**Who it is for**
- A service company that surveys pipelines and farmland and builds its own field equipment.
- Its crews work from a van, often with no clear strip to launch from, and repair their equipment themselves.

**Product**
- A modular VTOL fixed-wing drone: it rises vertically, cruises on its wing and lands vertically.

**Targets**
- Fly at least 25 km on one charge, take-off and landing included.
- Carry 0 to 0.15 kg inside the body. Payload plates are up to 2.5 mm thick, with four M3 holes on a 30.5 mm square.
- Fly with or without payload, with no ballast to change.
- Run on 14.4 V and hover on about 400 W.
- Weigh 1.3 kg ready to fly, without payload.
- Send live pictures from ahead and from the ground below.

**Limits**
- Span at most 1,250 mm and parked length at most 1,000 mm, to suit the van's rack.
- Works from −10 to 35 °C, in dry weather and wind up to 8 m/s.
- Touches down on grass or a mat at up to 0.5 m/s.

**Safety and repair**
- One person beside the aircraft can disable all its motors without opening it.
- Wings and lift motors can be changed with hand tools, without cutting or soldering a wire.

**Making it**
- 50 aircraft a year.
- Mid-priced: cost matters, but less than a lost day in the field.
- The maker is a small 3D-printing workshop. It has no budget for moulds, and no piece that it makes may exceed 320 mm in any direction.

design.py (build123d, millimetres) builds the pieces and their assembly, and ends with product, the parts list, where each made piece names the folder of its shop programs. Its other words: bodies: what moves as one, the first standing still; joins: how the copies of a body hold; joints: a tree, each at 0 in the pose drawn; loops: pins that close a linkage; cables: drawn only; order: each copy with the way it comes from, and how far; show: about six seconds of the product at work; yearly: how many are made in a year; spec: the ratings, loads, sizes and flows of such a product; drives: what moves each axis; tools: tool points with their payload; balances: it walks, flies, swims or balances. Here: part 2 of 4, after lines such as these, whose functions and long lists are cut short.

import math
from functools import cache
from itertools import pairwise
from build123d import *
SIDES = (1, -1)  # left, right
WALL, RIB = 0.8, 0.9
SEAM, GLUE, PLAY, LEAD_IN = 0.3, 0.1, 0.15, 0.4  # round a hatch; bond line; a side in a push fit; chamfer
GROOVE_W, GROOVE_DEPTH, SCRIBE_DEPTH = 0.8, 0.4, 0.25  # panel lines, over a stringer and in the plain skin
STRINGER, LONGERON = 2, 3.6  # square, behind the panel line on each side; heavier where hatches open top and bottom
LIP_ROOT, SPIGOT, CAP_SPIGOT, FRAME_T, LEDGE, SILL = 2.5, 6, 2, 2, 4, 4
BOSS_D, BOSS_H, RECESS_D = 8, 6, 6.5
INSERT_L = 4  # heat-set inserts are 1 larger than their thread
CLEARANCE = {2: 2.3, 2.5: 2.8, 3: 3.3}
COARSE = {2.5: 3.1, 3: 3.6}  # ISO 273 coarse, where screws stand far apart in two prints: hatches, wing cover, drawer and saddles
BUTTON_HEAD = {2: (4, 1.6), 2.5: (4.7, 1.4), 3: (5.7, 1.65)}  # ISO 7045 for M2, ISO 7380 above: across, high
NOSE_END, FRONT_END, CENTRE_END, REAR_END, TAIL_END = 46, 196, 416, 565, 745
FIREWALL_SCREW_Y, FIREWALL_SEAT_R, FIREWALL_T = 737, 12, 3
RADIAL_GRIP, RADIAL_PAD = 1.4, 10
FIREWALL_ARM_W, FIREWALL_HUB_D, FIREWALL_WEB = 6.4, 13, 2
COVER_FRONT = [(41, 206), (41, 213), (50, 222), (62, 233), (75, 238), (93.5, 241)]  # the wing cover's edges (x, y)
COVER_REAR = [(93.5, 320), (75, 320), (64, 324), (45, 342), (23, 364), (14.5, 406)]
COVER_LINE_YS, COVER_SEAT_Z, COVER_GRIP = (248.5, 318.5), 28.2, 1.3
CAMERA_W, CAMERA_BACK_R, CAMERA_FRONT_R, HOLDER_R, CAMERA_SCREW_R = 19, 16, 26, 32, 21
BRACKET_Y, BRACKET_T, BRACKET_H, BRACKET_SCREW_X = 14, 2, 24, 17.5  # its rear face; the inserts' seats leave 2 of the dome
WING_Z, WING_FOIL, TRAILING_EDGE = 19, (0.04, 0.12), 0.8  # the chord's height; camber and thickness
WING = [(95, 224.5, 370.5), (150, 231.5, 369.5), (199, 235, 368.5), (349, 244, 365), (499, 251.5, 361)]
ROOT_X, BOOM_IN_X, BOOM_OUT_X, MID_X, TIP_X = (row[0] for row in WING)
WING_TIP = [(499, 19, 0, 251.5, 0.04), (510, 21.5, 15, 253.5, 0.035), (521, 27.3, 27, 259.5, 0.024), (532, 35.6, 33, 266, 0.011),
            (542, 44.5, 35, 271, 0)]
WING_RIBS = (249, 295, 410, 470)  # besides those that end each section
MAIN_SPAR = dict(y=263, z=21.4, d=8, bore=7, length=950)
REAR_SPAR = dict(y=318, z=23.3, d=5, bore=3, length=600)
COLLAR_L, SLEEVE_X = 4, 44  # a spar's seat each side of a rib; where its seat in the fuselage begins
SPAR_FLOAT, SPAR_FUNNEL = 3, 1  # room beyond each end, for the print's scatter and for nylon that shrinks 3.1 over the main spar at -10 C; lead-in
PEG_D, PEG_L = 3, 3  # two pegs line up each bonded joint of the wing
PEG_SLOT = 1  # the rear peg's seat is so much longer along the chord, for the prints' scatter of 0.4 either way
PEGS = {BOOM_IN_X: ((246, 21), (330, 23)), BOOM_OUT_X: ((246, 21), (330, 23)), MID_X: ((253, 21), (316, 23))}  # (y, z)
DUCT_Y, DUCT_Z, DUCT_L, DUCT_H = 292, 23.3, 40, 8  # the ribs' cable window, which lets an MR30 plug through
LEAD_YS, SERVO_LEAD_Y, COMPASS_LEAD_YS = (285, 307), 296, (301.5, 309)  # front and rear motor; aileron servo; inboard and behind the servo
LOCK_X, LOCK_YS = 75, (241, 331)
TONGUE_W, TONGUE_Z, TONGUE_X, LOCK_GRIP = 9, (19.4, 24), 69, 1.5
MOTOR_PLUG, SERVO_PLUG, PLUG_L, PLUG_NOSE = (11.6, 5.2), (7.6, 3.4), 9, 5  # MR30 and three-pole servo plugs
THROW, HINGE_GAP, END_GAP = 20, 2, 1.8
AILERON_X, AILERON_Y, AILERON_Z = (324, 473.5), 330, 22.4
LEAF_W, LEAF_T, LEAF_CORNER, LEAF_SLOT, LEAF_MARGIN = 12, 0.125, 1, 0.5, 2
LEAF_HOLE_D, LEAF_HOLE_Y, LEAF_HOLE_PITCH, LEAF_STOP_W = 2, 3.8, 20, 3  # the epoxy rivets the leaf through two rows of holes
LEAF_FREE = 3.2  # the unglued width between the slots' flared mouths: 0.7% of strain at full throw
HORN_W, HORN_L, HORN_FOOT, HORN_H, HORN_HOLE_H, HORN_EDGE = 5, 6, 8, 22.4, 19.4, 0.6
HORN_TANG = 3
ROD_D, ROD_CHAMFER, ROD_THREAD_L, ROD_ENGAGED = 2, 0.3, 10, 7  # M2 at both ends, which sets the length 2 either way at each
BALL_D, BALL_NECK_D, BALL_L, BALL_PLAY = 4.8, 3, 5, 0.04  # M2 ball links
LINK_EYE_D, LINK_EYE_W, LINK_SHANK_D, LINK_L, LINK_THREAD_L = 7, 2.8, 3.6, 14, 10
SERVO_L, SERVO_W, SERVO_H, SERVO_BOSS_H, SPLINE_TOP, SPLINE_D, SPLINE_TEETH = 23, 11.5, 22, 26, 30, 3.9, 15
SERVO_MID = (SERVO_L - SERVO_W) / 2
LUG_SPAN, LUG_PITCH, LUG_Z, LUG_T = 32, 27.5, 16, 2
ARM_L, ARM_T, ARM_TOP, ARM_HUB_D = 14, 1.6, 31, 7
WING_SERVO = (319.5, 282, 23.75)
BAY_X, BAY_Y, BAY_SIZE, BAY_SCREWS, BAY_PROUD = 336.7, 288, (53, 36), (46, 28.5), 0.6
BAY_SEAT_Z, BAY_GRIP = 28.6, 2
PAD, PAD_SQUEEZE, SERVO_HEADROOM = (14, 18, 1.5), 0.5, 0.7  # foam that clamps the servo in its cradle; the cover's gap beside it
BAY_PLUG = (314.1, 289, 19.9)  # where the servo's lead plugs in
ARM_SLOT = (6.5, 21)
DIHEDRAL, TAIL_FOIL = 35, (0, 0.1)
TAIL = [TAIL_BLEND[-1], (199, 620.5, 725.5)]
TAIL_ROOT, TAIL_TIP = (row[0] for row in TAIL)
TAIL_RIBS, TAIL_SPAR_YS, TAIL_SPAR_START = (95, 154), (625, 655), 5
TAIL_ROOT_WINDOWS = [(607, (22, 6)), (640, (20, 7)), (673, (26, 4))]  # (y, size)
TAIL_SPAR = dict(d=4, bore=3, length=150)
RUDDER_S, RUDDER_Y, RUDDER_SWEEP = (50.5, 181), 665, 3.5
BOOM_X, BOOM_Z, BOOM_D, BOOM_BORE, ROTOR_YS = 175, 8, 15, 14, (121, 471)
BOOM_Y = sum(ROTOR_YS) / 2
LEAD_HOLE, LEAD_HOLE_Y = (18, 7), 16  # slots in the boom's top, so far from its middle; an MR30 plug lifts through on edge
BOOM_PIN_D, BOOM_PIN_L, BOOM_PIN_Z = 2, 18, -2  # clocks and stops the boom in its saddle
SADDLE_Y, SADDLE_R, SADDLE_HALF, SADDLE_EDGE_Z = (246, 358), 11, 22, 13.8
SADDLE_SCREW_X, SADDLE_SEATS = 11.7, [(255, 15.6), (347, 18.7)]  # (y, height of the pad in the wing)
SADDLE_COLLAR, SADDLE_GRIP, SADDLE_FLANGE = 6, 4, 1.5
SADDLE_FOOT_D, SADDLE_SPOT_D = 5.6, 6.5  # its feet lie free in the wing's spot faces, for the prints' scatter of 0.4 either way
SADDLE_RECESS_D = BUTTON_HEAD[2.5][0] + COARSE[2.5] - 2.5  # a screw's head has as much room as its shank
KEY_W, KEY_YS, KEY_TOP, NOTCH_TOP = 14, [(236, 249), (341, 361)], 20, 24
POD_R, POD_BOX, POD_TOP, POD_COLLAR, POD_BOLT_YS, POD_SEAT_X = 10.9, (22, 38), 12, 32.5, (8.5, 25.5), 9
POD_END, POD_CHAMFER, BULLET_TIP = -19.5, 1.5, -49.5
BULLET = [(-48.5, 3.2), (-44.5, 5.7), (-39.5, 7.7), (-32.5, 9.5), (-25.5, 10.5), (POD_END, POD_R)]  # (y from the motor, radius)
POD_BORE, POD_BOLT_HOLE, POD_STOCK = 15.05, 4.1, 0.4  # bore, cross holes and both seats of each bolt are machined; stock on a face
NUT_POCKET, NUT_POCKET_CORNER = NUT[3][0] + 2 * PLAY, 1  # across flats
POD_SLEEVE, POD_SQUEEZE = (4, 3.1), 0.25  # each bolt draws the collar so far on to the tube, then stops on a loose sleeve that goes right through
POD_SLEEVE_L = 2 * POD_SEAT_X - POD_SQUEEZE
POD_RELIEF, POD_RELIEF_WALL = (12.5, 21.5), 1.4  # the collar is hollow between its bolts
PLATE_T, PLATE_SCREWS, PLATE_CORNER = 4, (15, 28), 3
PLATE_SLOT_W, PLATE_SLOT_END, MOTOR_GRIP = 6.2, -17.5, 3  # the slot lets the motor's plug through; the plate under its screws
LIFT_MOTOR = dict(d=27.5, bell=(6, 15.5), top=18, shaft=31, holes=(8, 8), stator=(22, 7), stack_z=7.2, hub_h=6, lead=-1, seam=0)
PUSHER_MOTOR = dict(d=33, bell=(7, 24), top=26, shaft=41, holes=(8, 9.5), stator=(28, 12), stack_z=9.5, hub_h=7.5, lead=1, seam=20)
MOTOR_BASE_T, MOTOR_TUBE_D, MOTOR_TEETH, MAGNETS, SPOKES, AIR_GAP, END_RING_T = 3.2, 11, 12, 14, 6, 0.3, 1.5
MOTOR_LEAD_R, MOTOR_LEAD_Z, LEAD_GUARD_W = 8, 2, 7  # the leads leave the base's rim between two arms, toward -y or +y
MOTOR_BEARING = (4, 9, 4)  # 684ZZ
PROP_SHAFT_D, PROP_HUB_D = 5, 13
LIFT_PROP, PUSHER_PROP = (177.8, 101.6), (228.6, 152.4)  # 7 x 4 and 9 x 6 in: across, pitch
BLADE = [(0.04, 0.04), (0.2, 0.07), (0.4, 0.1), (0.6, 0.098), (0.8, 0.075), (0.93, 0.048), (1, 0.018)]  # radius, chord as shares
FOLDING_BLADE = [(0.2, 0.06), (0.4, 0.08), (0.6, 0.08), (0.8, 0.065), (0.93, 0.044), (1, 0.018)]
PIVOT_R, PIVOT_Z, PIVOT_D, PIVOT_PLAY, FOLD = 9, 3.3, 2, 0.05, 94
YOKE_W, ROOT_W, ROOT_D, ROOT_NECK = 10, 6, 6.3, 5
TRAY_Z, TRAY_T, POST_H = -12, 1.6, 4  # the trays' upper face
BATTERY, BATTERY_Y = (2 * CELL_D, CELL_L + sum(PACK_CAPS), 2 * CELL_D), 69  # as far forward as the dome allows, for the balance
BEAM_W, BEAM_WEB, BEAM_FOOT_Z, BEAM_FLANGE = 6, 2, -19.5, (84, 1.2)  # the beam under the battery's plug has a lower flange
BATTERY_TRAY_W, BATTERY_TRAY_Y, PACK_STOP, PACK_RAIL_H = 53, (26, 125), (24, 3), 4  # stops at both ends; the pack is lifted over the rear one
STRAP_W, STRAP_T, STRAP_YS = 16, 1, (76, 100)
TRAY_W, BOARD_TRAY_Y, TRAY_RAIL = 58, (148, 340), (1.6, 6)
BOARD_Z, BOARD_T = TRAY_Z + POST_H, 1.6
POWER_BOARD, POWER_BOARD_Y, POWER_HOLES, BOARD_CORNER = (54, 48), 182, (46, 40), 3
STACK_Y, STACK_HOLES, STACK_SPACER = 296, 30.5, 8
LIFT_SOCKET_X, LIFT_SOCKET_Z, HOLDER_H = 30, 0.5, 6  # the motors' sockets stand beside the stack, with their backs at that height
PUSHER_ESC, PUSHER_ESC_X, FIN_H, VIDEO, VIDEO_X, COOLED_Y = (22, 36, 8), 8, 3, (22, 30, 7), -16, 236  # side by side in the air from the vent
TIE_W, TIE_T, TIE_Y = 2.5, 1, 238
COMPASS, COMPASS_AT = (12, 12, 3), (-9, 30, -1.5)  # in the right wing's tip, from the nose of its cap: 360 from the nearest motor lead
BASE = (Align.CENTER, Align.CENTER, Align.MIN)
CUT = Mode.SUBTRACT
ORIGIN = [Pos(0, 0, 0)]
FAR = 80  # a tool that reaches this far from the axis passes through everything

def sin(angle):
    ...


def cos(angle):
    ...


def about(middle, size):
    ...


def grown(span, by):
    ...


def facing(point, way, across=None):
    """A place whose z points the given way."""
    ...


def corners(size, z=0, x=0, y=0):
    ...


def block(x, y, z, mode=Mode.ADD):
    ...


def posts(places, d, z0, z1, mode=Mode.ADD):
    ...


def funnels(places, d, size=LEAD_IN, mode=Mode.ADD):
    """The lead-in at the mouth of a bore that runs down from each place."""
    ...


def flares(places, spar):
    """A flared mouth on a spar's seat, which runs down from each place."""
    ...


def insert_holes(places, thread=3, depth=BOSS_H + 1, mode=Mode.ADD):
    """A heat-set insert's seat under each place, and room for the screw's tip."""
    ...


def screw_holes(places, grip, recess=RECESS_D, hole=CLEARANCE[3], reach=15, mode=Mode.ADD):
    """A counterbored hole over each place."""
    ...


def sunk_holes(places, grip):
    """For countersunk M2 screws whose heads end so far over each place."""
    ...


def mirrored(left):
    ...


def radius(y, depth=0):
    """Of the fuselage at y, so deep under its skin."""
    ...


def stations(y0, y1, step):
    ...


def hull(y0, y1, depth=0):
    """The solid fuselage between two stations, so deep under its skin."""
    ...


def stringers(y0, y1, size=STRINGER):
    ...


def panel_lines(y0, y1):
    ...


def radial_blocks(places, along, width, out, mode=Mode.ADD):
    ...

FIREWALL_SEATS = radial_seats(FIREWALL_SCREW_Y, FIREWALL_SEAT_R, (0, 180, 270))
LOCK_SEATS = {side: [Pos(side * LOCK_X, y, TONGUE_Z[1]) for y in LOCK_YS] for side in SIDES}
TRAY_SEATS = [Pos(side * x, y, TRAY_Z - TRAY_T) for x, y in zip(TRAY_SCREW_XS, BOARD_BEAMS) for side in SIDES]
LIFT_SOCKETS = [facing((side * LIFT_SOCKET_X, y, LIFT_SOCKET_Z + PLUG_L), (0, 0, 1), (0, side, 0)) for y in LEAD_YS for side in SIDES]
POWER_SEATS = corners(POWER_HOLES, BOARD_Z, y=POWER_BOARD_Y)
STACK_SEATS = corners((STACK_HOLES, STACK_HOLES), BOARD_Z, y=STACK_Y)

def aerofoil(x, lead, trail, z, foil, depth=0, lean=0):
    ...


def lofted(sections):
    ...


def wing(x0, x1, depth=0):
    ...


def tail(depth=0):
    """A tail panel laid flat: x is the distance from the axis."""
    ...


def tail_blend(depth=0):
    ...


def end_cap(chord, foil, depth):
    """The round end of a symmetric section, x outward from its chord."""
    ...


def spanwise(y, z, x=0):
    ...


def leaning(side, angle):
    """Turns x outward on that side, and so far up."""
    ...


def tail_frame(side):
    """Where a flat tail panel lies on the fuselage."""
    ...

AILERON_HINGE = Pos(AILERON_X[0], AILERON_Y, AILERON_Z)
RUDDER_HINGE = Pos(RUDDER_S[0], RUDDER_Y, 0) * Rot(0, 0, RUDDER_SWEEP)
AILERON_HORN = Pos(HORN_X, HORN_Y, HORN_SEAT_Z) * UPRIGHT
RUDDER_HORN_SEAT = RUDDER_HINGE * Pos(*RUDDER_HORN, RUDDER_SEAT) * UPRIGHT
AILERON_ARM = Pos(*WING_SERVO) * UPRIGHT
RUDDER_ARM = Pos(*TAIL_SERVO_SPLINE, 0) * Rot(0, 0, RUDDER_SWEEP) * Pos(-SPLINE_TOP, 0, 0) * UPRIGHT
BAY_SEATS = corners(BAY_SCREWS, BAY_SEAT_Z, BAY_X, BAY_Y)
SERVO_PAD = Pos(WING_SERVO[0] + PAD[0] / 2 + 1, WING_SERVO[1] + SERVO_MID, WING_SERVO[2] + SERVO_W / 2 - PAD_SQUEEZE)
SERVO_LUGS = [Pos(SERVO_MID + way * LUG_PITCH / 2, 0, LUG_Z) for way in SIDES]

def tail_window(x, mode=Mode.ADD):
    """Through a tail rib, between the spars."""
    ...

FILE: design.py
def root_windows(frames):
    """Through the ribs on both sides of a tail panel's bond."""
    for at, size in TAIL_ROOT_WINDOWS:
        with BuildSketch(*(frame * spanwise(at, 0, TAIL_ROOT) for frame in frames)) as window:
            SlotOverall(*size)
        extrude(window.sketch, 2 * RIB, both=True, mode=CUT)


def make_tail_cone():
    y, frames = (REAR_END, TAIL_END), [tail_frame(side) for side in SIDES]
    spars = [frame * spanwise(at, 0) for frame in frames for at in TAIL_SPAR_YS]
    with BuildPart() as piece:
        add([hull(*y), *(frame * tail_blend() for frame in frames)])
        block((-FAR, FAR), y, (-FAR, FAR), Mode.INTERSECT)
        with BuildPart(mode=CUT):
            add([hull(*y, WALL), *(frame * tail_blend(1.2 * WALL) for frame in frames)])
            with BuildPart(mode=CUT):
                stringers(REAR_END + SPIGOT / 2, FIREWALL_SCREW_Y)
                radial_blocks(FIREWALL_SEATS, (-5, TAIL_END - FIREWALL_T - FIREWALL_SCREW_Y), RADIAL_PAD - 1, (0.05, 8))
                posts(spars, TAIL_SPAR["d"] + 2 * (GLUE + RIB), -1, TAIL_ROOT)
                with Locations(*frames):
                    block((TAIL_ROOT - RIB, TAIL_ROOT + 1), y, (-10, 10))
                root_windows(frames)
        with BuildPart(mode=CUT):
            panel_lines(REAR_END - 1, TAIL_END)
            screw_holes(FIREWALL_SEATS, RADIAL_GRIP)
            posts(spars, TAIL_SPAR["d"] + 2 * GLUE, TAIL_SPAR_START, TAIL_ROOT + 1)
            funnels([spar * Pos(0, 0, TAIL_ROOT + 0.01) for spar in spars], TAIL_SPAR["d"] + 2 * GLUE)
    return piece.part


def motor_holes(motor):
    return [Pos(r * cos(a), r * sin(a)) for a, r in zip(range(45, 360, 90), motor["holes"] * 2)]


PUSHER = facing((0, TAIL_END, 0), (0, 1, 0), (-1, 0, 0))


def make_firewall():
    """A cross that carries the pusher. The cooling air leaves between its arms; the leads lie in the upper gap, which is open to the rim."""
    rim, holes = radius(TAIL_END, WALL + PLAY), [PUSHER * hole for hole in motor_holes(PUSHER_MOTOR)]
    with BuildPart() as piece:
        posts([PUSHER], 2 * rim, -FIREWALL_T, 0)
        chamfer(piece.edges().filter_by(GeomType.CIRCLE).sort_by(Axis.Y)[0], LEAD_IN)
        with BuildSketch(Plane(PUSHER)):
            Circle(FIREWALL_HUB_D / 2)
            for angle in (45, 135):
                Rectangle(3 * rim, FIREWALL_ARM_W, rotation=angle)
        extrude(amount=-FIREWALL_T, mode=Mode.INTERSECT)
        with BuildPart():  # a web from arm to arm carries each lug for the radial screws
            posts([PUSHER], 2 * FIREWALL_SEAT_R, FIREWALL_SCREW_Y - TAIL_END, 0)
            posts([PUSHER], 2 * (FIREWALL_SEAT_R - FIREWALL_WEB), FIREWALL_SCREW_Y - TAIL_END, 0, CUT)
            with Locations(PUSHER * Rot(0, 0, 45)):
                block((0, rim), (0, rim), (-15, 0), CUT)
        radial_blocks(FIREWALL_SEATS, (-BOSS_D / 2, BOSS_D / 2 - 0.5), BOSS_D - 0.5, (-INSERT_L, 0))
        with BuildPart(mode=CUT):
            insert_holes(FIREWALL_SEATS, depth=5)
            posts(holes, CLEARANCE[3], -FIREWALL_T, 0)
            posts(holes, BUTTON_HEAD[3][0] + 0.4, -15, -FIREWALL_T)
            posts([PUSHER], 7, -FIREWALL_T, 0)
    return piece.part


def make_battery_tray():
    """Forked at the front, round the lower camera."""
    (y0, y1), (front, rear) = BATTERY_TRAY_Y, about(BATTERY_Y, BATTERY[1])
    rail, fork = BATTERY[0] / 2 + SEAM, CAMERA_W / 2 + BRACKET_T + 1
    with BuildPart() as piece:
        with BuildSketch(Plane.XY.offset(TRAY_Z - TRAY_T)):
            with Locations((0, (y0 + y1) / 2)):
                RectangleRounded(BATTERY_TRAY_W, y1 - y0, 2)
            with Locations((0, y0)):
                RectangleRounded(2 * fork, 16, 2, mode=CUT)
            with Locations((0, BATTERY_Y + 3)):
                RectangleRounded(14, 62, 4, mode=CUT)
            with Locations([(side * (rail + STRAP_T / 2), y) for side in SIDES for y in STRAP_YS]):
                Rectangle(STRAP_T + 1.4, STRAP_W + 2, mode=CUT)
        extrude(amount=TRAY_T)
        for side in SIDES:
            block((side * rail, side * (rail + TRAY_T)), (y0, STRAP_YS[0] - STRAP_W / 2 - 2), (TRAY_Z, TRAY_Z + PACK_RAIL_H))
            block((side * fork, side * rail), (y0, front), (TRAY_Z, TRAY_Z + PACK_RAIL_H))
        block(about(0, PACK_STOP[0]), (rear + SEAM, rear + SEAM + 3), (TRAY_Z, TRAY_Z + PACK_STOP[1]))
    return piece.part


def make_board_tray():
    """A drawer: it carries all that is soldered together, is wired on the bench, and goes in through the nose.
    The plugs' forces go through its two rails to the screws beside the sockets."""
    (y0, y1), (width, thick), (rail_w, rail_h) = BOARD_TRAY_Y, MOTOR_PLUG, TRAY_RAIL
    floor, edge = TRAY_Z - TRAY_T, TRAY_W / 2
    holder = (width + 2 * (GLUE + RIB), thick + 2 * (GLUE + RIB))
    with BuildPart() as piece:
        with BuildSketch(Plane.XY.offset(TRAY_Z - TRAY_T)):
            with Locations((0, (y0 + y1) / 2)):
                RectangleRounded(TRAY_W, y1 - y0, 3)
            with Locations([(0, y) for y in LEAD_YS]):
                Rectangle(2 * LIFT_SOCKET_X + holder[1], holder[0])
            for x, y, size in ((0, POWER_BOARD_Y + 4.5, (36, 67)), (0, POWER_BOARD_Y, (50, 30)), (0, 264, (50, 20)), (0, STACK_Y, (50, 21)),
                               (0, STACK_Y, (21, 56)), (0, 320, (50, 7)), (PUSHER_ESC_X, COOLED_Y + 1, (14, 24)), (VIDEO_X, COOLED_Y + 1, (12, 22))):
                with Locations((x, y)):
                    RectangleRounded(*size, 3, mode=CUT)
            with Locations([(PUSHER_ESC_X + side * (PUSHER_ESC[0] + TIE_T) / 2, TIE_Y) for side in SIDES]):
                Rectangle(TIE_T + 1, TIE_W + 1, mode=CUT)
        extrude(amount=TRAY_T)
        for side in SIDES:
            block((side * (edge - rail_w), side * edge), (y0 + 3, y1 - 3), (floor, floor + rail_h))
            block(about(side * LIFT_SOCKET_X, holder[1]), grown(LEAD_YS, -holder[0] / 2), (floor, floor + rail_h))
            for y in about(POWER_BOARD_Y, POWER_HOLES[1]):  # webs from the board's posts to the rail
                block((side * POWER_HOLES[0] / 2, side * edge), about(y, BEAM_W), (TRAY_Z, BOARD_Z))
        posts(TRAY_SEATS[:4], BOSS_D - 0.5, 0, rail_h)
        posts(POWER_SEATS + STACK_SEATS, BOSS_D - 0.5, -POST_H, 0)
        with BuildPart():  # a holder for each motor socket, open toward the stack under its collar
            with Locations(*LIFT_SOCKETS), Locations((0, 0, -PLUG_L)):
                block(about(0, holder[0]), about(0, holder[1]), (TRAY_Z - LIFT_SOCKET_Z, HOLDER_H))
                block(about(0, width + 2 * GLUE), about(0, thick + 2 * GLUE), (0, HOLDER_H), CUT)
                block(about(0, width - 1), (-holder[1], holder[1]), (TRAY_Z - LIFT_SOCKET_Z, 0), CUT)
        with BuildPart(mode=CUT):
            insert_holes(POWER_SEATS + STACK_SEATS)
            posts(TRAY_SEATS, COARSE[3], 0, rail_h)
    return piece.part


# ======== Wing


def duct(x, inset=0, mode=Mode.ADD):
    with BuildSketch(Plane.YZ.offset(min(x))) as window:
        with Locations((DUCT_Y, DUCT_Z)):
            SlotOverall(DUCT_L - 2 * inset, DUCT_H - 2 * inset)
    extrude(window.sketch, max(x) - min(x), mode=mode)


def peg_places(x):
    return [spanwise(y, z, x) for y, z in PEGS.get(x, ())]


def pegs(x):
    """On a section's outer rib."""
    if x in PEGS:
        posts(peg_places(x), PEG_D, -RIB / 2, PEG_L - LEAD_IN)
        with Locations(*peg_places(x)), Locations((0, 0, PEG_L - LEAD_IN)):
            Cone(PEG_D / 2, PEG_D / 2 - LEAD_IN, LEAD_IN, align=BASE)


def peg_seats(x, d, depths, taper=0):
    """In a section's inner rib: round for the front peg, which locates it, and a slot for the rear one, which sets its twist."""
    front, rear = raised(peg_places(x), depths[0])
    with BuildSketch(front) as hole:
        Circle(d / 2)
    with BuildSketch(rear) as slot:
        SlotCenterToCenter(PEG_SLOT, d)
    for seat in (hole, slot):
        extrude(seat.sketch, depths[1] - depths[0], taper=taper)


def wing_ribs(x0, x1):
    """Ribs with their cable windows, the collars that seat the spars, and the seats of the last section's pegs."""
    ribs = [x0 + RIB / 2, *(x for x in WING_RIBS if x0 < x < x1), x1 - RIB / 2]
    for x in ribs:
        block(about(x, RIB) if x0 + RIB < x < x1 - RIB else grown((x, x + (x - (x0 + x1) / 2) / 20), RIB / 2), (200, 400), (0, FAR))
    duct((x0 - 10, x1 + 10), mode=CUT)
    for spar in (MAIN_SPAR, REAR_SPAR):
        end = spar["length"] / 2
        for x in (x for x in ribs if x < end):
            last = x + 2 * COLLAR_L > end
            posts([spanwise(spar["y"], spar["z"])], spar["d"] + 2 * (PLAY + RIB), x - COLLAR_L, end + SPAR_FLOAT + RIB if last else x + COLLAR_L)
            if x > ribs[0]:
                flares([facing((x - COLLAR_L, spar["y"], spar["z"]), (-1, 0, 0))], spar)
    if x0 in PEGS:
        peg_seats(x0, PEG_D + 2 * (GLUE + RIB), (0, PEG_L))


def spar_bores(x0, x1):
    """And the holes for the last section's pegs."""
    for spar in (MAIN_SPAR, REAR_SPAR):
        if x0 < spar["length"] / 2:
            posts([spanwise(spar["y"], spar["z"])], spar["d"] + 2 * PLAY, x0 - 1, min(x1 + 1, spar["length"] / 2 + SPAR_FLOAT))
            funnels([facing((x0 - 0.01, spar["y"], spar["z"]), (-1, 0, 0))], spar["d"] + 2 * PLAY, 2 * LEAD_IN)
    if x0 in PEGS:
        peg_seats(x0, PEG_D + 2 * GLUE, (-1, PEG_L + 1))
        peg_seats(x0, PEG_D + 2 * (GLUE + LEAD_IN), (0, 2 * LEAD_IN), taper=45)


@cache
def make_left_inner_wing():
    x = (ROOT_X, BOOM_IN_X)
    with BuildPart() as piece:
        add(wing(*x))
        with BuildPart(mode=CUT):
            add(wing(*x, WALL))
            with BuildPart(mode=CUT):
                wing_ribs(*x)
                for y in LOCK_YS:
                    block((ROOT_X, ROOT_X + 6), about(y, TONGUE_W), (0, FAR))
        with BuildPart() as tongues:  # they reach into the fuselage, for the lock screws
            for y in LOCK_YS:
                block((TONGUE_X, ROOT_X + 1), about(y, TONGUE_W), TONGUE_Z)
            chamfer(tongues.edges().group_by(Axis.X)[0], LEAD_IN)
        with BuildPart(mode=CUT):
            spar_bores(*x)
            insert_holes(LOCK_SEATS[1])
        pegs(x[1])
    return piece.part


BOOM_LINE = facing((BOOM_X, 0, BOOM_Z), (0, 1, 0))

SADDLE_PADS = [facing((BOOM_X + side * SADDLE_SCREW_X, y, z), (0, 0, -1)) for y, z in SADDLE_SEATS for side in SIDES]


@cache
def make_left_boom_wing():
    x = (BOOM_IN_X, BOOM_OUT_X)
    notches = [(200, KEY_YS[0][1] + SEAM), (KEY_YS[1][0] - SEAM, 400)]
    with BuildPart() as piece:
        add(wing(*x))
        with BuildPart(mode=CUT):
            add(wing(*x, WALL))
            with BuildPart(mode=CUT):
                wing_ribs(*x)
                posts([BOOM_LINE], BOOM_D + 2 * (PLAY + RIB), 200, BOOM_Y)
                posts(SADDLE_PADS, BOSS_D - 1, -FAR, 2)
                for y, _ in SADDLE_SEATS:
                    block(x, about(y, RIB), (0, FAR))
                for y in notches:
                    block(about(BOOM_X, KEY_W + 2 * (SEAM + RIB)), grown(y, RIB), (0, NOTCH_TOP + RIB))
                posts([facing((BOOM_X + side * 18.5, SADDLE_SEATS[0][0], WING_Z + 3), (0, 1, 0)) for side in SIDES], 5, -2, 2, CUT)
                for side in SIDES:
                    block((BOOM_X + side * 16, BOOM_X + side * 22), about(SADDLE_SEATS[1][0], 2), (0, FAR), CUT)
        with BuildPart(mode=CUT):
            spar_bores(*x)
            posts([BOOM_LINE], BOOM_D + 2 * PLAY, 200, BOOM_Y)
            for y in notches:
                block(about(BOOM_X, KEY_W + 2 * SEAM), y, (0, NOTCH_TOP))
            posts(SADDLE_PADS, SADDLE_SPOT_D, 0, 2)
            insert_holes(SADDLE_PADS, 2.5, INSERT_L + 0.7)
            with BuildSketch(Plane.XY.offset(BOOM_Z)):  # the motor leads come up here
                with Locations((BOOM_X - 4, BOOM_Y)):
                    RectangleRounded(20, 38, 4)
            extrude(amount=DUCT_Z - BOOM_Z)
        pegs(x[1])
    return piece.part


def leaf_seat(hinge, length, way):
    """The wall at a hinge gap, and two lips for the leaf. They are open at the back between four stops, so that the powder blows through."""
    with Locations(hinge):
        block((-5, length + 5), (0, way * (HINGE_GAP / 2 + WALL)), (-10, 10))
        block((-5, length + 5), (0, way * LEAF_W / 2), about(0, LEAF_SLOT + 2 * WALL))
        for x in stations(LEAF_MARGIN + LEAF_STOP_W, length - LEAF_MARGIN - LEAF_STOP_W, length):
            block(about(x, LEAF_STOP_W), (0, way * (LEAF_W / 2 + SEAM + WALL)), about(0, LEAF_SLOT + 2 * WALL))


def leaf_slot(hinge, length):
    half = [(HINGE_GAP / 2 - GLUE, LEAF_SLOT / 2 + LEAD_IN), (LEAF_FREE / 2, LEAF_SLOT / 2), (LEAF_W / 2 + SEAM, LEAF_SLOT / 2)]
    half += [(y, -z) for y, z in reversed(half)]
    with BuildSketch(Plane(hinge * spanwise(0, 0, LEAF_MARGIN - SEAM))) as slot:
        Polygon([(way * y, way * z) for way in SIDES for y, z in reversed(half)], align=None)
    extrude(slot.sketch, length - 2 * (LEAF_MARGIN - SEAM))


def behind_hinge(hinge, x, gap, mode=Mode.ADD):
    """All that lies more than a gap behind a hinge line, between two stations."""
    (x0, y0, _), slope = hinge.position, hinge.x_axis.direction.Y / hinge.x_axis.direction.X
    with BuildSketch(Plane.XY.offset(-FAR)) as plan:
        Polygon([(at, y0 + gap + (at - x0) * slope) for at in x] + [(at, y0 + FAR) for at in x[::-1]], align=None)
    extrude(plan.sketch, 2 * FAR, mode=mode)


AILERON_L = AILERON_X[1] - AILERON_X[0]
RUDDER_L = (RUDDER_S[1] - RUDDER_S[0]) / cos(RUDDER_SWEEP)


def servo_room(margin):
    """Round the aileron servo and its lugs; open upward."""
    x, y, z = WING_SERVO
    floor = z - SERVO_W / 2
    block(grown((x, x + SERVO_BOSS_H), margin), about(y + SERVO_MID, SERVO_L + 2 * margin), (floor, FAR))
    block(grown((x + LUG_Z, x + LUG_Z + LUG_T), margin), about(y + SERVO_MID, LUG_SPAN + 2 * margin), (floor, FAR))


def aileron_section(x):
    """A wing section with its share of the servo bay and of the aileron's cut-out."""
    servo_x, servo_y, servo_z = WING_SERVO
    with BuildPart() as piece:
        add(wing(*x))
        with BuildPart(mode=CUT):
            add(wing(*x, WALL))
            with BuildPart(mode=CUT):
                block(about(BAY_X, BAY_SIZE[0] + 3), about(BAY_Y, BAY_SIZE[1] + 3), (BAY_SEAT_Z - FRAME_T, FAR))
                block(about(BAY_X, BAY_SIZE[0] - 4), about(BAY_Y, BAY_SIZE[1] - 4), (0, FAR), CUT)
                wing_ribs(*x)
                posts(BAY_SEATS, BOSS_D - 1.5, -BOSS_H, 0)  # the inserts' bosses hang into the cable way, and the leads pass under them
                block((servo_x - 1.2, servo_x + SERVO_H), about(servo_y + SERVO_MID, SERVO_L + 2.4), (0, servo_z - 3))  # cradle
                block(grown((servo_x + LUG_Z, servo_x + LUG_Z + LUG_T), 1.2), about(servo_y + SERVO_MID, LUG_SPAN + 2.4), (0, servo_z))
                block(about(BAY_PLUG[0], SERVO_PLUG[0]), (BAY_PLUG[1], BAY_PLUG[1] + PLUG_L), (0, BAY_PLUG[2] - SERVO_PLUG[1] / 2))
                behind_hinge(AILERON_HINGE, grown(AILERON_X, END_GAP + WALL), -HINGE_GAP / 2 - WALL)
                leaf_seat(AILERON_HINGE, AILERON_L, -1)
        with BuildPart(mode=CUT):
            spar_bores(*x)
            behind_hinge(AILERON_HINGE, grown(AILERON_X, END_GAP), -HINGE_GAP / 2)
            leaf_slot(AILERON_HINGE, AILERON_L)
            block(about(BAY_X, BAY_SIZE[0] + 2 * PLAY), about(BAY_Y, BAY_SIZE[1] + 2 * PLAY), (BAY_SEAT_Z, FAR))
            servo_room(PLAY)
            block((servo_x + SERVO_H, servo_x + ARM_TOP + 3), about(servo_y, ARM_SLOT[1] - 4), (servo_z - ARM_HUB_D / 2 - 1, FAR))
            block(about(MID_X, 4), about(BAY_Y, BAY_SIZE[1] - 4), (DUCT_Z, FAR))
            insert_holes(BAY_SEATS, 2)
        pegs(x[1])
    return piece.part


@cache
def make_left_middle_wing():
    return aileron_section((BOOM_OUT_X, MID_X))


@cache
def make_left_outer_wing():
    return aileron_section((MID_X, TIP_X))


def tip_skin(depth):
    trail, thickness = WING[-1][2], WING_FOIL[1]
    return lofted([aerofoil(x, lead, trail, z, (camber, thickness), depth, lean) for x, z, lean, lead, camber in WING_TIP])


@cache
def make_left_wing_tip():
    with BuildPart() as piece:
        add(tip_skin(0))
        with BuildPart(mode=CUT):
            add(tip_skin(1.1 * WALL))
            block(about(TIP_X, 2 * RIB), (200, 400), (0, FAR), CUT)
        with BuildPart() as tongue:  # hollow; it sits in the last rib's window
            duct((TIP_X - 5, TIP_X + RIB / 2), GLUE)
            chamfer(tongue.faces().sort_by(Axis.X)[0].edges(), LEAD_IN / 2)
        duct((TIP_X - 6, TIP_X + 2 * RIB), GLUE + 1, CUT)
    return piece.part


def foil_cap(chord, foil, inset):
    """Closes a tip once the powder is out; a spigot so far under the skin locates it."""
    with BuildPart() as piece:
        add(end_cap(chord, foil, 0))
        extrude(aerofoil(0, 0, chord, 0, foil, inset), CAP_SPIGOT, dir=(-1, 0, 0))
        with BuildPart(mode=CUT):
            add(end_cap(chord, foil, WALL))
            block((-1, WALL), (0, chord), (-10, 10), CUT)
        extrude(aerofoil(0, 0, chord, 0, foil, inset + WALL), CAP_SPIGOT, dir=(-1, 0, 0), mode=CUT)
        with BuildSketch(Plane.YZ):  # powder slot
            with Locations((0.35 * chord, 0)):
                SlotOverall(chord / 2, 4)
        extrude(amount=WALL + GLUE, mode=CUT)
    return piece.part


def make_wing_cap():
    _, _, _, lead, camber = WING_TIP[-1]
    return foil_cap(WING[-1][2] - lead, (camber, WING_FOIL[1]), 1.1 * WALL + SEAM)


def control_surface(skin, room, hinge, x, length, horn):
    """Cut from the skin behind a hinge line, with the leaf's slot and the horn's socket."""
    with BuildPart() as piece:
        behind_hinge(hinge, x, HINGE_GAP / 2)
        add(skin, mode=Mode.INTERSECT)
        with BuildPart(mode=CUT):
            behind_hinge(hinge, grown(x, -WALL), 0)
            with Locations(hinge):  # powder windows in both ends
                block(grown((0, length), 3), (LEAF_W / 2 + 2.5, LEAF_W + 3), (-10, 10))
            add(room, mode=Mode.INTERSECT)
            with BuildPart(mode=CUT):
                leaf_seat(hinge, length, 1)
                with Locations(horn):
                    Box(30, HORN_FOOT + 2, HORN_FOOT + 2)
        with BuildPart(mode=CUT):
            leaf_slot(hinge, length)
            with Locations(horn):
                block((0, 5), about(0, HORN_FOOT + 2 * PLAY), about(0, HORN_FOOT + 2 * PLAY))
                block((-HORN_TANG - GLUE, 0), about(0, HORN_L + 2 * GLUE), about(0, HORN_W + 2 * GLUE))
    return piece.part


@cache
def make_left_aileron():
    x = grown(AILERON_X, 4)
    return control_surface(wing(*x), wing(*x, WALL), AILERON_HINGE, AILERON_X, AILERON_L, AILERON_HORN)


@cache
def make_left_servo_cover():
    x, (servo_x, servo_y, servo_z) = about(BAY_X, BAY_SIZE[0] + 4), WING_SERVO
    with BuildPart() as piece:
        with BuildSketch(Plane((BAY_X, BAY_Y, BAY_SEAT_Z))):
            RectangleRounded(*BAY_SIZE, 0.8)
        extrude(amount=10)
        add(wing(*x, -BAY_PROUD), mode=Mode.INTERSECT)
        with BuildPart(mode=CUT):  # hollow between its rim, its screws and the servo's pad
            block(about(BAY_X, BAY_SIZE[0] - 4), about(BAY_Y, BAY_SIZE[1] - 4), (0, FAR))
            add(wing(*x, FRAME_T / 2 - BAY_PROUD), mode=Mode.INTERSECT)
            posts(BAY_SEATS, BOSS_D - 1, -FAR, FAR, CUT)
            block(grown((servo_x, servo_x + PAD[0] + 2), RIB), (200, 400), (0, FAR), CUT)
        with BuildPart(mode=CUT):
            servo_room(SEAM)
            block(x, (200, 400), (servo_z + SERVO_W / 2 + SERVO_HEADROOM, 2 * FAR), CUT)
            with Locations(SERVO_PAD):  # the pad's recess
                block(about(0, PAD[0] + 2 * SEAM), about(0, PAD[1] + 2 * SEAM), (0, PAD[2]))
            with BuildSketch(Plane((servo_x + ARM_TOP - ARM_T / 2, servo_y, 0))):
                RectangleRounded(*ARM_SLOT, 1)
            extrude(amount=FAR)
            sunk_holes(BAY_SEATS, BAY_GRIP)
    return piece.part


# ======== Tail


def make_tail_panel():
    spars, spar_end = [spanwise(y, 0) for y in TAIL_SPAR_YS], TAIL_SPAR_START + TAIL_SPAR["length"]
    with BuildPart() as piece:
        add(tail())
        with BuildPart(mode=CUT):
            add(tail(WALL))
            with BuildPart(mode=CUT):
                block((0, TAIL_ROOT + RIB), (REAR_END, TAIL_END), (-10, 10))
                for x in TAIL_RIBS:
                    block(about(x, RIB), (REAR_END, TAIL_END), (-10, 10))
                tail_window((0, TAIL_TIP), CUT)
                root_windows(ORIGIN)
                for x in (TAIL_ROOT, *TAIL_RIBS):
                    posts(spars, TAIL_SPAR["d"] + 2 * (GLUE + RIB), x - COLLAR_L, x + COLLAR_L)
                behind_hinge(RUDDER_HINGE, grown(RUDDER_S, END_GAP + WALL), -HINGE_GAP / 2 - WALL)
                leaf_seat(RUDDER_HINGE, RUDDER_L, -1)
        with BuildPart(mode=CUT):
            posts(spars, TAIL_SPAR["d"] + 2 * GLUE, 0, spar_end + SEAM)
            funnels([facing((TAIL_ROOT - 0.01, y, 0), (-1, 0, 0)) for y in TAIL_SPAR_YS], TAIL_SPAR["d"] + 2 * GLUE)
            behind_hinge(RUDDER_HINGE, grown(RUDDER_S, END_GAP), -HINGE_GAP / 2)
            leaf_slot(RUDDER_HINGE, RUDDER_L)
    return piece.part


def make_tail_cap():
    _, lead, trail = TAIL[-1]
    return foil_cap(trail - lead, TAIL_FOIL, WALL + 2 * GLUE)


@cache
def make_left_ruddervator():
    return control_surface(tail(), tail(WALL), RUDDER_HINGE, RUDDER_S, RUDDER_L, RUDDER_HORN_SEAT)


def leaf_holes(length):
    """(x, y) from the leaf's middle."""
    count = math.ceil((length - 4 * LEAF_MARGIN - LEAF_HOLE_D) / LEAF_HOLE_PITCH)
    return [((k - (count - 1) / 2) * LEAF_HOLE_PITCH, side * LEAF_HOLE_Y) for side in SIDES for k in range(count)[::side]]


def hinge_leaf(length):
    with BuildPart() as piece:
        with BuildSketch(Plane((length / 2, 0, -LEAF_T / 2))):
            RectangleRounded(math.floor(length) - 2 * LEAF_MARGIN, LEAF_W, LEAF_CORNER)
            with Locations(leaf_holes(length)):
                Circle(LEAF_HOLE_D / 2, mode=CUT)
        extrude(amount=LEAF_T)
    return piece.part


def make_aileron_hinge():
    return hinge_leaf(AILERON_L)


def make_ruddervator_hinge():
    return hinge_leaf(RUDDER_L)


def make_horn():
    with BuildPart() as piece:
        with BuildSketch():
            with Locations(((HORN_H - HORN_TANG) / 2, 0)):
                Rectangle(HORN_H + HORN_TANG, HORN_L)
            fillet(vertices().group_by(Axis.X)[-1], HORN_L / 2 - 0.2)
            chamfer(vertices().group_by(Axis.X)[0], LEAD_IN)
        extrude(amount=HORN_W / 2, both=True)
        chamfer([edge for end in (0, -1) for edge in piece.edges().group_by(Axis.Z)[end] if edge.center().X > 0], HORN_EDGE)
        with BuildSketch(Plane.YZ):
            Rectangle(HORN_FOOT, HORN_FOOT)
        extrude(amount=1.2)
        loft([Plane.YZ.offset(1.2) * Face.make_rect(HORN_FOOT, HORN_FOOT), Plane.YZ.offset(3) * Face.make_rect(HORN_L, HORN_W)])
        posts([Pos(HORN_HOLE_H, 0)], CLEARANCE[2], -HORN_W, HORN_W, CUT)
    return piece.part


# The balls are bolted to the arms' outer faces, and to the face of each horn that gives the rod the least slant
ARM_BALL = Pos(ARM_L, 0, ARM_TOP + BALL_L / 2)
AILERON_BALL, RUDDER_BALL = (Pos(HORN_HOLE_H, 0, side * (HORN_W + BALL_L) / 2) for side in SIDES)


def linkage(arm, ball):
    """A pushrod's place (at the arm's ball, x toward the horn's), and the distance between the balls."""
    start, axis = (arm * ARM_BALL).position, arm.z_axis.direction
    run = ball.position - start
    return facing(start, run.cross(axis).cross(run), run), run.length


AILERON_ROD, AILERON_SPAN = linkage(AILERON_ARM, AILERON_HORN * AILERON_BALL)
RUDDER_ROD, RUDDER_SPAN = linkage(RUDDER_ARM, RUDDER_HORN_SEAT * RUDDER_BALL)


def rod_ends(span):
    return about(span / 2, round(span - 2 * (LINK_L - ROD_ENGAGED)))


def pushrod(span):
    with BuildPart() as piece:
        posts([spanwise(0, 0)], ROD_D, *rod_ends(span))
        chamfer(piece.edges().filter_by(GeomType.CIRCLE), ROD_CHAMFER)
    return piece.part


def make_aileron_pushrod():
    return pushrod(AILERON_SPAN)


def make_ruddervator_pushrod():
    return pushrod(RUDDER_SPAN)


# ======== Booms


def saddle_section(inset):
    r, half, flank = SADDLE_R - inset, SADDLE_HALF - SADDLE_FLANGE * bool(inset), 30
    with BuildSketch(Plane((BOOM_X, SADDLE_Y[0], BOOM_Z), (1, 0, 0), (0, -1, 0))) as section:
        with BuildLine():
            round_part = CenterArc((0, 0), r, -90, 90 - flank)
            side = PolarLine(round_part @ 1, 10, 90 - flank)
            flare = TangentArc(side @ 1, (half, SADDLE_EDGE_Z - BOOM_Z + 1.5 * inset), tangent=side % 1)
            Polyline(flare @ 1, (half, SADDLE_R + 1), (0, SADDLE_R + 1))
            mirror(about=Plane.YZ)
        make_face()
    return section.sketch


@cache
def make_left_saddle():
    """Pinned and bonded round the boom, and screwed to the wing; two keys locate it in the wing's notches."""
    length = SADDLE_Y[1] - SADDLE_Y[0]
    with BuildPart() as piece:
        extrude(saddle_section(0), length, dir=(0, 1, 0))
        with BuildSketch(Plane((BOOM_X, sum(SADDLE_Y) / 2, -FAR))) as plan:  # the flanges run out toward both ends
            Rectangle(2 * SADDLE_HALF + 2, length + 0.2)
            chamfer(plan.vertices(), 5, SADDLE_HALF - SADDLE_R)
        extrude(amount=2 * FAR, mode=Mode.INTERSECT)
        with BuildPart(mode=CUT):
            extrude(Pos(0, SADDLE_COLLAR, 0) * saddle_section(WALL), length - 2 * SADDLE_COLLAR, dir=(0, 1, 0))
            posts(SADDLE_PADS, BOSS_D - 1, -10, 20, CUT)
            block(about(BOOM_X, BOOM_PIN_D + 4), about(BOOM_Y, BOOM_PIN_D + 4), (-FAR, FAR), CUT)
            posts([BOOM_LINE], BOOM_D + 2 * (GLUE + 1.2), *about(BOOM_Y, BOOM_PIN_D + 4), CUT)
        add(wing(BOOM_IN_X, BOOM_OUT_X, -GLUE), mode=CUT)
        with BuildPart():
            for y in KEY_YS:
                block(about(BOOM_X, KEY_W), y, (BOOM_Z + BOOM_D / 2 - 2, KEY_TOP))
            posts(SADDLE_PADS, SADDLE_FOOT_D, 0, 1.5)
        with BuildPart(mode=CUT):
            posts([BOOM_LINE], BOOM_D + 2 * GLUE, 200, 400)
            for y in KEY_YS:  # the keys are hollow toward the boom
                block(about(BOOM_X, KEY_W - 2 * RIB), grown(y, -RIB), (BOOM_Z, KEY_TOP - RIB))
            posts([Pos(BOOM_X, BOOM_Y)], BOOM_PIN_D + GLUE, BOOM_PIN_Z, FAR)
            with BuildPart():  # lead-in, clear of the key
                funnels([BOOM_LINE * Pos(0, 0, SADDLE_Y[1] + 0.01)], BOOM_D + 2 * GLUE)
                block(about(BOOM_X, 2 * SADDLE_HALF), about(SADDLE_Y[1], 2), (BOOM_Z + 4, FAR), CUT)
            screw_holes(SADDLE_PADS, SADDLE_GRIP, SADDLE_RECESS_D, COARSE[2.5])
    return piece.part


POD_BOLTS = [facing((POD_SEAT_X, y, 0), (1, 0, 0)) for y in POD_BOLT_YS]
POD_NUTS = [facing((-POD_SEAT_X, y, 0), (-1, 0, 0), (0, 1, 0)) for y in POD_BOLT_YS]
PLATE_SEATS = corners(PLATE_SCREWS, POD_TOP)


def bullet(depth):
    with BuildSketch() as profile:
        with BuildLine():
            side = Spline([(r - depth * 1.15, y + depth * (k == 0)) for k, (y, r) in enumerate(BULLET)])
            tip = TangentArc((0, BULLET_TIP + depth), side @ 0, tangent=(1, 0))
            Polyline(side @ 1, (0, POD_END), tip @ 0)
        make_face()
    revolve(profile.sketch, Axis.Y)


def make_pod_cap():
    with BuildPart() as piece:
        bullet(0)
        with BuildPart(mode=CUT):  # the tip is solid under its line
            bullet(WALL)
            block((-POD_R, POD_R), (BULLET_TIP, BULLET[0][0] + 2 * WALL), (-POD_R, POD_R), CUT)
        with BuildSketch() as ring:  # the line round the tip
            with Locations(BULLET[0][::-1]):
                Circle(SCRIBE_DEPTH)
        revolve(ring.sketch, Axis.Y, mode=CUT)
    return piece.part


def motor_pod(stock):
    """Slides over the boom's end: z is the motor's axis, y points to the wing. With stock, it is the blank that is printed."""
    bore, spigot_r = facing((0, 0, 0), (0, 1, 0)), POD_R - WALL - LEAD_IN
    with BuildPart() as piece:
        with BuildSketch():  # with the cap's spigot, and a line round the collar
            groove = POD_BOX[1] / 2 + GLUE
            Polygon((0, POD_END - CAP_SPIGOT), (spigot_r - LEAD_IN / 2, POD_END - CAP_SPIGOT), (spigot_r, POD_END - CAP_SPIGOT + LEAD_IN), (spigot_r, POD_END),
                    (POD_R, POD_END), (POD_R, groove), (POD_R - GROOVE_DEPTH, groove + GROOVE_W / 2), (POD_R, groove + GROOVE_W),
                    (POD_R, POD_COLLAR - POD_CHAMFER), (POD_R - POD_CHAMFER, POD_COLLAR), (0, POD_COLLAR), align=None)
        revolve(axis=Axis.Y)
        with BuildSketch():
            RectangleRounded(*POD_BOX, PLATE_CORNER)
        extrude(amount=POD_TOP)
        with BuildPart(mode=CUT):
            posts([bore], 2 * (POD_R - RIB), POD_END + RIB, -2)
            block(about(0, 2 * (POD_R - SCRIBE_DEPTH - RIB)), (POD_END, 0), (-FAR, FAR), Mode.INTERSECT)
            posts([bore], 2 * (spigot_r - RIB), POD_END - CAP_SPIGOT, -2)
            with BuildSketch() as relief:
                (y0, y1), r = POD_RELIEF, POD_R - POD_RELIEF_WALL
                Polygon((0, y0), (POD_BORE / 2, y0), (r, y0 + POD_CHAMFER), (r, y1), (0, y1), align=None)
            revolve(relief.sketch, Axis.Y)
            posts(PLATE_SEATS, BOSS_D - 1.5, -BOSS_H - 1, 0, CUT)
            block(about(0, 18), about(0, 20), (BOOM_D / 2 + 1.2, POD_TOP))  # room for the motor's screws
            block(about(0, 8), (PLATE_SLOT_END, -2), (0, POD_TOP))  # and the way of its leads and plug
            posts([bore], BOOM_BORE, -3, stock)
            posts([bore], POD_BORE - 2 * stock, stock, POD_COLLAR)
            funnels([bore * Pos(0, 0, POD_COLLAR)], POD_BORE)
        with BuildPart(mode=CUT):
            if not stock:
                posts(POD_BOLTS, POD_BOLT_HOLE, -2 * POD_R, 0)
            posts(POD_BOLTS, RECESS_D - 2 * stock, stock, 5)
            with BuildSketch(*(place * Pos(0, 0, stock) for place in POD_NUTS)):
                RegularPolygon(NUT_POCKET / 2 - stock, 6, major_radius=False)
                fillet(vertices(), NUT_POCKET_CORNER)
            extrude(amount=5)
            insert_holes(PLATE_SEATS, 2, INSERT_L + 1)
            for side in SIDES:  # the line where the flat sides meet the round
                block((side * (POD_R - SCRIBE_DEPTH), side * FAR), about(0, POD_BOX[1]), about(0, GROOVE_W))
    return piece.part


def make_motor_pod():
    return motor_pod(0)


def make_motor_plate():
    holes = motor_holes(LIFT_MOTOR)
    with BuildPart() as piece:
        with BuildSketch():
            RectangleRounded(*POD_BOX, PLATE_CORNER)
        extrude(amount=PLATE_T)
        chamfer(piece.faces().sort_by(Axis.Z)[-1].edges(), 0.8)
        with BuildPart(mode=CUT):
            sunk_holes(corners(PLATE_SCREWS), PLATE_T)
            posts(holes, CLEARANCE[3], 0, PLATE_T)
            posts(holes, BUTTON_HEAD[3][0] + 0.4, 0, PLATE_T - MOTOR_GRIP)
            posts([Pos(0, 0)], 7, 0, PLATE_T)
            with BuildSketch():
                with Locations((0, PLATE_SLOT_END / 2)):
                    RectangleRounded(PLATE_SLOT_W, -PLATE_SLOT_END, 1)
            extrude(amount=PLATE_T)
    return piece.part


def cover_lines(width, depths):
    """Strips across the inner wing's upper skin, between two depths."""
    with BuildPart() as lines:
        with BuildSketch(Plane.XY.offset(DUCT_Z)):
            for (_, y0), y1 in zip((COVER_FRONT[-1], COVER_REAR[0]), COVER_LINE_YS):
                Polygon([(x, y + way * width / 2) for way in (-1, 1) for x, y in ((ROOT_X, y0), (BOOM_IN_X, y1))[::-way]], align=None)
        extrude(amount=FAR)
        add(wing(ROOT_X, BOOM_IN_X, depths[0]), mode=Mode.INTERSECT)
        add(wing(ROOT_X, BOOM_IN_X, depths[1]), mode=CUT)
    return lines.part


def make_right_inner_wing():
    """On this side the lines of the wing cover's edges run on to the boom section, each over a stringer."""
    with BuildPart() as piece:
        add(make_left_inner_wing())
        add(cover_lines(STRINGER, (WALL / 2, WALL + GROOVE_DEPTH)))
        add(cover_lines(GROOVE_W, (-WALL, SCRIBE_DEPTH)), mode=CUT)
    return mirrored(piece.part)


def make_right_boom_wing():
    return mirrored(make_left_boom_wing())


def make_right_middle_wing():
    return mirrored(make_left_middle_wing())


def make_right_outer_wing():
    return mirrored(make_left_outer_wing())


TIP_END = next(Pos(x, lead, z) * leaning(1, lean) for x, z, lean, lead, _ in WING_TIP[-1:])
COMPASS_SEAT = TIP_END * Pos(*COMPASS_AT)


def make_right_wing_tip():
    """With a shelf for the compass, on a rib that is also its fence."""
    x, y = (about(0, size) for size in COMPASS[:2])
    with BuildPart() as shelf:
        with Locations(COMPASS_SEAT):
            block(x, y, (-RIB, 0))
            block(x, (y[1], y[1] + RIB), (-10, 10))
        add(tip_skin(WALL / 2), mode=Mode.INTERSECT)
    with BuildPart() as piece:
        add([mirrored(make_left_wing_tip()), mirrored(shelf.part)])
    return piece.part


def make_right_aileron():
    return mirrored(make_left_aileron())


def make_right_servo_cover():
    return mirrored(make_left_servo_cover())


def make_right_ruddervator():
    return mirrored(make_left_ruddervator())


def make_right_saddle():
    return mirrored(make_left_saddle())


# ======== Bought units


def tube(d, bore, length, **_):
    with BuildPart() as piece:
        Cylinder(d / 2, length)
        chamfer(piece.edges().filter_by(GeomType.CIRCLE), 0.3)
        Cylinder(bore / 2, length, mode=CUT)
    return piece.part


def make_main_spar():
    return tube(**MAIN_SPAR)


def make_rear_spar():
    return tube(**REAR_SPAR)


def make_tail_spar():
    return tube(**TAIL_SPAR)


def make_boom():
    """Along y about its middle, with the pods' bolt holes and the saddle's pin hole, drilled in one jig, and the slots for the motor leads."""
    length = ROTOR_YS[1] - ROTOR_YS[0]
    with BuildPart() as piece:
        with Locations(Rot(90, 0, 0)):
            add(tube(BOOM_D, BOOM_BORE, length))
        posts([spanwise(way * (length / 2 - y), 0) for way in SIDES for y in POD_BOLT_YS], POD_BOLT_HOLE, -BOOM_D, BOOM_D, CUT)
        posts(ORIGIN, BOOM_PIN_D, -BOOM_D, BOOM_D, CUT)
        with BuildSketch():
            with Locations([(0, way * LEAD_HOLE_Y) for way in SIDES]):
                SlotOverall(*LEAD_HOLE, rotation=90)
        extrude(amount=BOOM_D, mode=CUT)
    return piece.part


def make_pod_sleeve():
    """Its place is the face under the bolt's head."""
    with BuildPart() as piece:
        for d, mode in zip(POD_SLEEVE, (Mode.ADD, CUT)):
            posts([Pos(0, 0, -POD_SQUEEZE / 2)], d, -POD_SLEEVE_L, 0, mode)
    return piece.part


def pin(d, length):
    with BuildPart() as piece:
        posts(ORIGIN, d, 0, length)
        chamfer(piece.edges().filter_by(GeomType.CIRCLE), 0.2)
    return piece.part


def bearing_heights(motor):
    return 2, motor["stack_z"] + motor["stator"][1] - MOTOR_BEARING[2]


def motor_base(motor):
    """A cross with four M3 holes, a guard under the leads, and the tube that holds the bearings."""
    bore, outside, width = MOTOR_BEARING
    lower, upper = bearing_heights(motor)
    with BuildPart() as piece:
        with BuildSketch():
            for angle, r in zip((45, 135), motor["holes"]):
                SlotCenterToCenter(2 * r, 5.5, rotation=angle)
            Circle(MOTOR_TUBE_D / 2 + 1)
            with Locations((0, motor["lead"] * MOTOR_LEAD_R / 2)):
                Rectangle(LEAD_GUARD_W, MOTOR_LEAD_R)
        extrude(amount=MOTOR_BASE_T)
        posts(ORIGIN, MOTOR_TUBE_D, 0, upper + width)
        posts(motor_holes(motor), 3, 0, MOTOR_BASE_T, CUT)
        posts(ORIGIN, outside - 1, 0, upper, CUT)
        for z in (lower, upper):
            posts(ORIGIN, outside, z, z + width, CUT)
    return piece.part


def motor_stator(motor):
    """The stack of laminations."""
    d, height = motor["stator"]
    with BuildPart() as piece:
        with BuildSketch(Plane.XY.offset(motor["stack_z"])):
            Circle(d / 2)
            Circle(d / 2 - 0.9, mode=CUT)
            with PolarLocations(d / 2, MOTOR_TEETH, 180 / MOTOR_TEETH):
                Rectangle(3, 1.4, mode=CUT)
            with PolarLocations(d / 4, MOTOR_TEETH):
                Rectangle(d / 2 - 1, 1.6)
            Circle(MOTOR_TUBE_D / 2 + 1)
            Circle(MOTOR_TUBE_D / 2, mode=CUT)
        extrude(amount=height)
    return piece.part


def motor_winding(motor):
    """A coil on each tooth, joined underneath."""
    (d, height), z, inner = motor["stator"], motor["stack_z"], MOTOR_TUBE_D / 2 + 1.1
    length = d / 2 - 1.2 - inner
    with BuildPart() as piece:
        with BuildSketch(Plane.XY.offset(z - 1.6)):
            Circle(inner + 1.5)
            Circle(inner + 0.3, mode=CUT)
        extrude(amount=1)
        with PolarLocations(inner + length / 2, MOTOR_TEETH), Locations((0, 0, z + height / 2)):
            Box(length, 3.2, height + 1.8)
            Box(length, 1.6, height, mode=CUT)
    return piece.part


def motor_magnets(motor):
    (d, height), z = motor["stator"], motor["stack_z"]
    with BuildPart() as piece:
        with BuildSketch(Plane.XY.offset(z)):
            Circle(motor["d"] / 2 - 0.8)
            Circle(d / 2 + AIR_GAP, mode=CUT)
            with PolarLocations(d / 2, MAGNETS):
                Rectangle(motor["d"] - d - 2.2, 1, mode=CUT)
        extrude(amount=height)
    return piece.part

def motor_bell(motor):
    """Steel flux ring and shaft in a spoked aluminium cap; an M5 stud takes the propeller, and a clip under the lower bearing holds the shaft."""
    r, (z0, z1), top = motor["d"] / 2, motor["bell"], motor["top"]
    lower, upper = bearing_heights(motor)
    seat = upper + MOTOR_BEARING[2]
    with BuildPart() as piece:
        with BuildSketch(Plane.XZ):
            Polygon((r - 0.8, z0), (r, z0), (r, z1), (r - 0.5, z1 + 0.8), (r - 1.6, z1 + 0.8), (r - 1.6, z1), (r - 0.8, z1), align=None)
            Polygon((0, lower - 0.7), (3, lower - 0.7), (3, lower), (2, lower), (2, seat), (2.8, seat), (2.8, z1), (5, z1), (5, top), (PROP_SHAFT_D / 2, top),
                    (PROP_SHAFT_D / 2, motor["shaft"] - 0.5), (2, motor["shaft"]), (0, motor["shaft"]), align=None)
            if motor["seam"]:
                with Locations((r, motor["seam"])):
                    Rectangle(2 * SCRIBE_DEPTH, GROOVE_W, mode=CUT)
        revolve(axis=Axis.Z)
        with BuildPart(mode=Mode.PRIVATE) as spoke:
            with BuildSketch(Plane.XZ):
                Polygon((4, z1 + 0.2), (r - 0.6, z1 + 0.2), (r - 1.6, top - 0.3), (4, top - 0.3), align=None)
            extrude(amount=1.3, both=True)
        with PolarLocations(0, SPOKES, 30):
            add(spoke.part)
    return piece.part


def motor_bearing():
    bore, outside, width = MOTOR_BEARING
    with BuildPart() as piece:
        posts(ORIGIN, outside, 0, width)
        posts(ORIGIN, bore + 0.04, 0, width, CUT)
        with BuildSketch(Plane.XY, Plane.XY.offset(width - 0.3)):  # shields
            Circle(outside / 2 - 0.7)
            Circle(bore / 2 + 0.8, mode=CUT)
        extrude(amount=0.3, mode=CUT)
    return piece.part


def make_pusher_end_ring():
    z = PUSHER_MOTOR["bell"][0]
    with BuildPart() as piece:
        posts(ORIGIN, PUSHER_MOTOR["d"], z - END_RING_T, z)
        chamfer(piece.edges().group_by(Axis.Z)[0], 0.5)
        posts(ORIGIN, PUSHER_MOTOR["stator"][0] - 8, z - END_RING_T, z, CUT)
    return piece.part


def blade_sections(size, rows, z):
    """Of a blade along x, which pulls toward +z when it turns clockwise."""
    (d, pitch), sections = size, []
    for share, chord in rows:
        r, foil = share * d / 2, (0.03, 0.04 + 0.3 * (1 - share) ** 4)
        twist = min(math.degrees(math.atan2(pitch, 2 * math.pi * r)), 27)
        sections.append(Pos(0, 0, z) * Rot(-twist, 0, 0) * aerofoil(r, -chord * d / 2, chord * d / 2, 0, foil))
    return sections


def propeller(size, motor, hand):
    """Two blades along x; hand 1 pulls toward +z when it turns counter-clockwise."""
    hub = motor["hub_h"]
    with BuildPart() as piece:
        posts([Rot(0, 0, 90)], PROP_HUB_D, 0, hub)
        with PolarLocations(0, 2):
            add(lofted(blade_sections(size, BLADE, hub / 2)))
        posts(ORIGIN, PROP_SHAFT_D + GLUE, 0, hub, CUT)
    return mirrored(piece.part) if hand > 0 else piece.part


PIVOT = facing((PIVOT_R, 0, PIVOT_Z), (0, 1, 0), (1, 0, 0))


def make_pusher_hub():
    """A yoke with two pivot pins; z points forward. Each slot's floor stops its blade when open, and its end wall when folded."""
    reach = ROOT_D / 2 + PIVOT_PLAY
    with BuildPart() as piece:
        with BuildSketch(Plane.XZ):
            Rectangle(2 * (PIVOT_R + reach), PUSHER_MOTOR["hub_h"], align=(Align.CENTER, Align.MIN))
            fillet(vertices().group_by(Axis.Y)[0], reach)
        extrude(amount=YOKE_W / 2, both=True)
        with BuildSketch(Plane.XZ):
            wall, floor = PIVOT_R - reach, PIVOT_Z + reach
            Polygon((wall + PIVOT_Z * cos(FOLD), 0), (2 * PIVOT_R, 0), (2 * PIVOT_R, floor), (wall, floor), (wall, PIVOT_Z), align=None)
            mirror(about=Plane.YZ)
        extrude(amount=ROOT_W / 2 + PIVOT_PLAY, both=True, mode=CUT)
        posts(both(PIVOT), PIVOT_D, *about(0, YOKE_W))
        posts(ORIGIN, PROP_SHAFT_D + GLUE, 0, FAR, CUT)
    return piece.part


def make_pusher_blade():
    neck = Pos(0, 0, PIVOT_Z) * aerofoil(PIVOT_R + ROOT_NECK - 1, *about(0, ROOT_W - 1), 0, (0, 0.8))
    with BuildPart() as piece:
        add(lofted([neck, *blade_sections(PUSHER_PROP, FOLDING_BLADE, PIVOT_Z)]))
        posts([PIVOT], ROOT_D, *about(0, ROOT_W))
        block((PIVOT_R, PIVOT_R + ROOT_NECK), about(0, ROOT_W), about(PIVOT_Z, ROOT_D))
        posts([PIVOT], PIVOT_D + PIVOT_PLAY, *about(0, ROOT_W), CUT)
    return piece.part


def make_servo_case():
    with BuildPart() as piece:
        with BuildSketch():
            with Locations((SERVO_MID, 0)):
                RectangleRounded(SERVO_L, SERVO_W, 0.8)
        extrude(amount=SERVO_H)
        with BuildSketch(Plane((SERVO_MID, 0, LUG_Z))):
            RectangleRounded(LUG_SPAN, SERVO_W, 0.8)
            with Locations([(way * LUG_SPAN / 2, 0) for way in SIDES]):
                Rectangle(LUG_SPAN - LUG_PITCH, 1, mode=CUT)
        extrude(amount=LUG_T)
        with BuildSketch(Plane.XY.offset(SERVO_H)):  # the gears' cover
            Circle(SERVO_W / 2 - 0.1)
            with Locations((SERVO_W / 2 + 0.5, 0)):
                Circle(2.6)
        extrude(amount=SERVO_BOSS_H - SERVO_H)
        posts(SERVO_LUGS, 2.3, 0, LUG_T, CUT)
        posts(ORIGIN, 9, LUG_Z + LUG_T, SERVO_H, CUT)
        posts(ORIGIN, SPLINE_D + 0.7, SERVO_H, SERVO_BOSS_H, CUT)
    return piece.part


def spline_section(z):
    with BuildSketch(Plane.XY.offset(z)) as section:
        turns = [(180 * k / SPLINE_TEETH, SPLINE_D / 2 - 0.25 * (k % 2)) for k in range(2 * SPLINE_TEETH)]
        Polygon([(r * cos(a), r * sin(a)) for a, r in turns], align=None)
    return section.sketch


def make_servo_output():
    """The last gear with its splined shaft."""
    with BuildPart() as piece:
        posts(ORIGIN, 8.8, LUG_Z + LUG_T + 0.05, SERVO_H - 0.05)
        posts(ORIGIN, SPLINE_D + 0.6, SERVO_H - 1, SERVO_BOSS_H + SEAM)
        extrude(spline_section(SERVO_BOSS_H), SPLINE_TOP - SERVO_BOSS_H)
        posts(ORIGIN, 2, SPLINE_TOP - 5, SPLINE_TOP, CUT)
    return piece.part
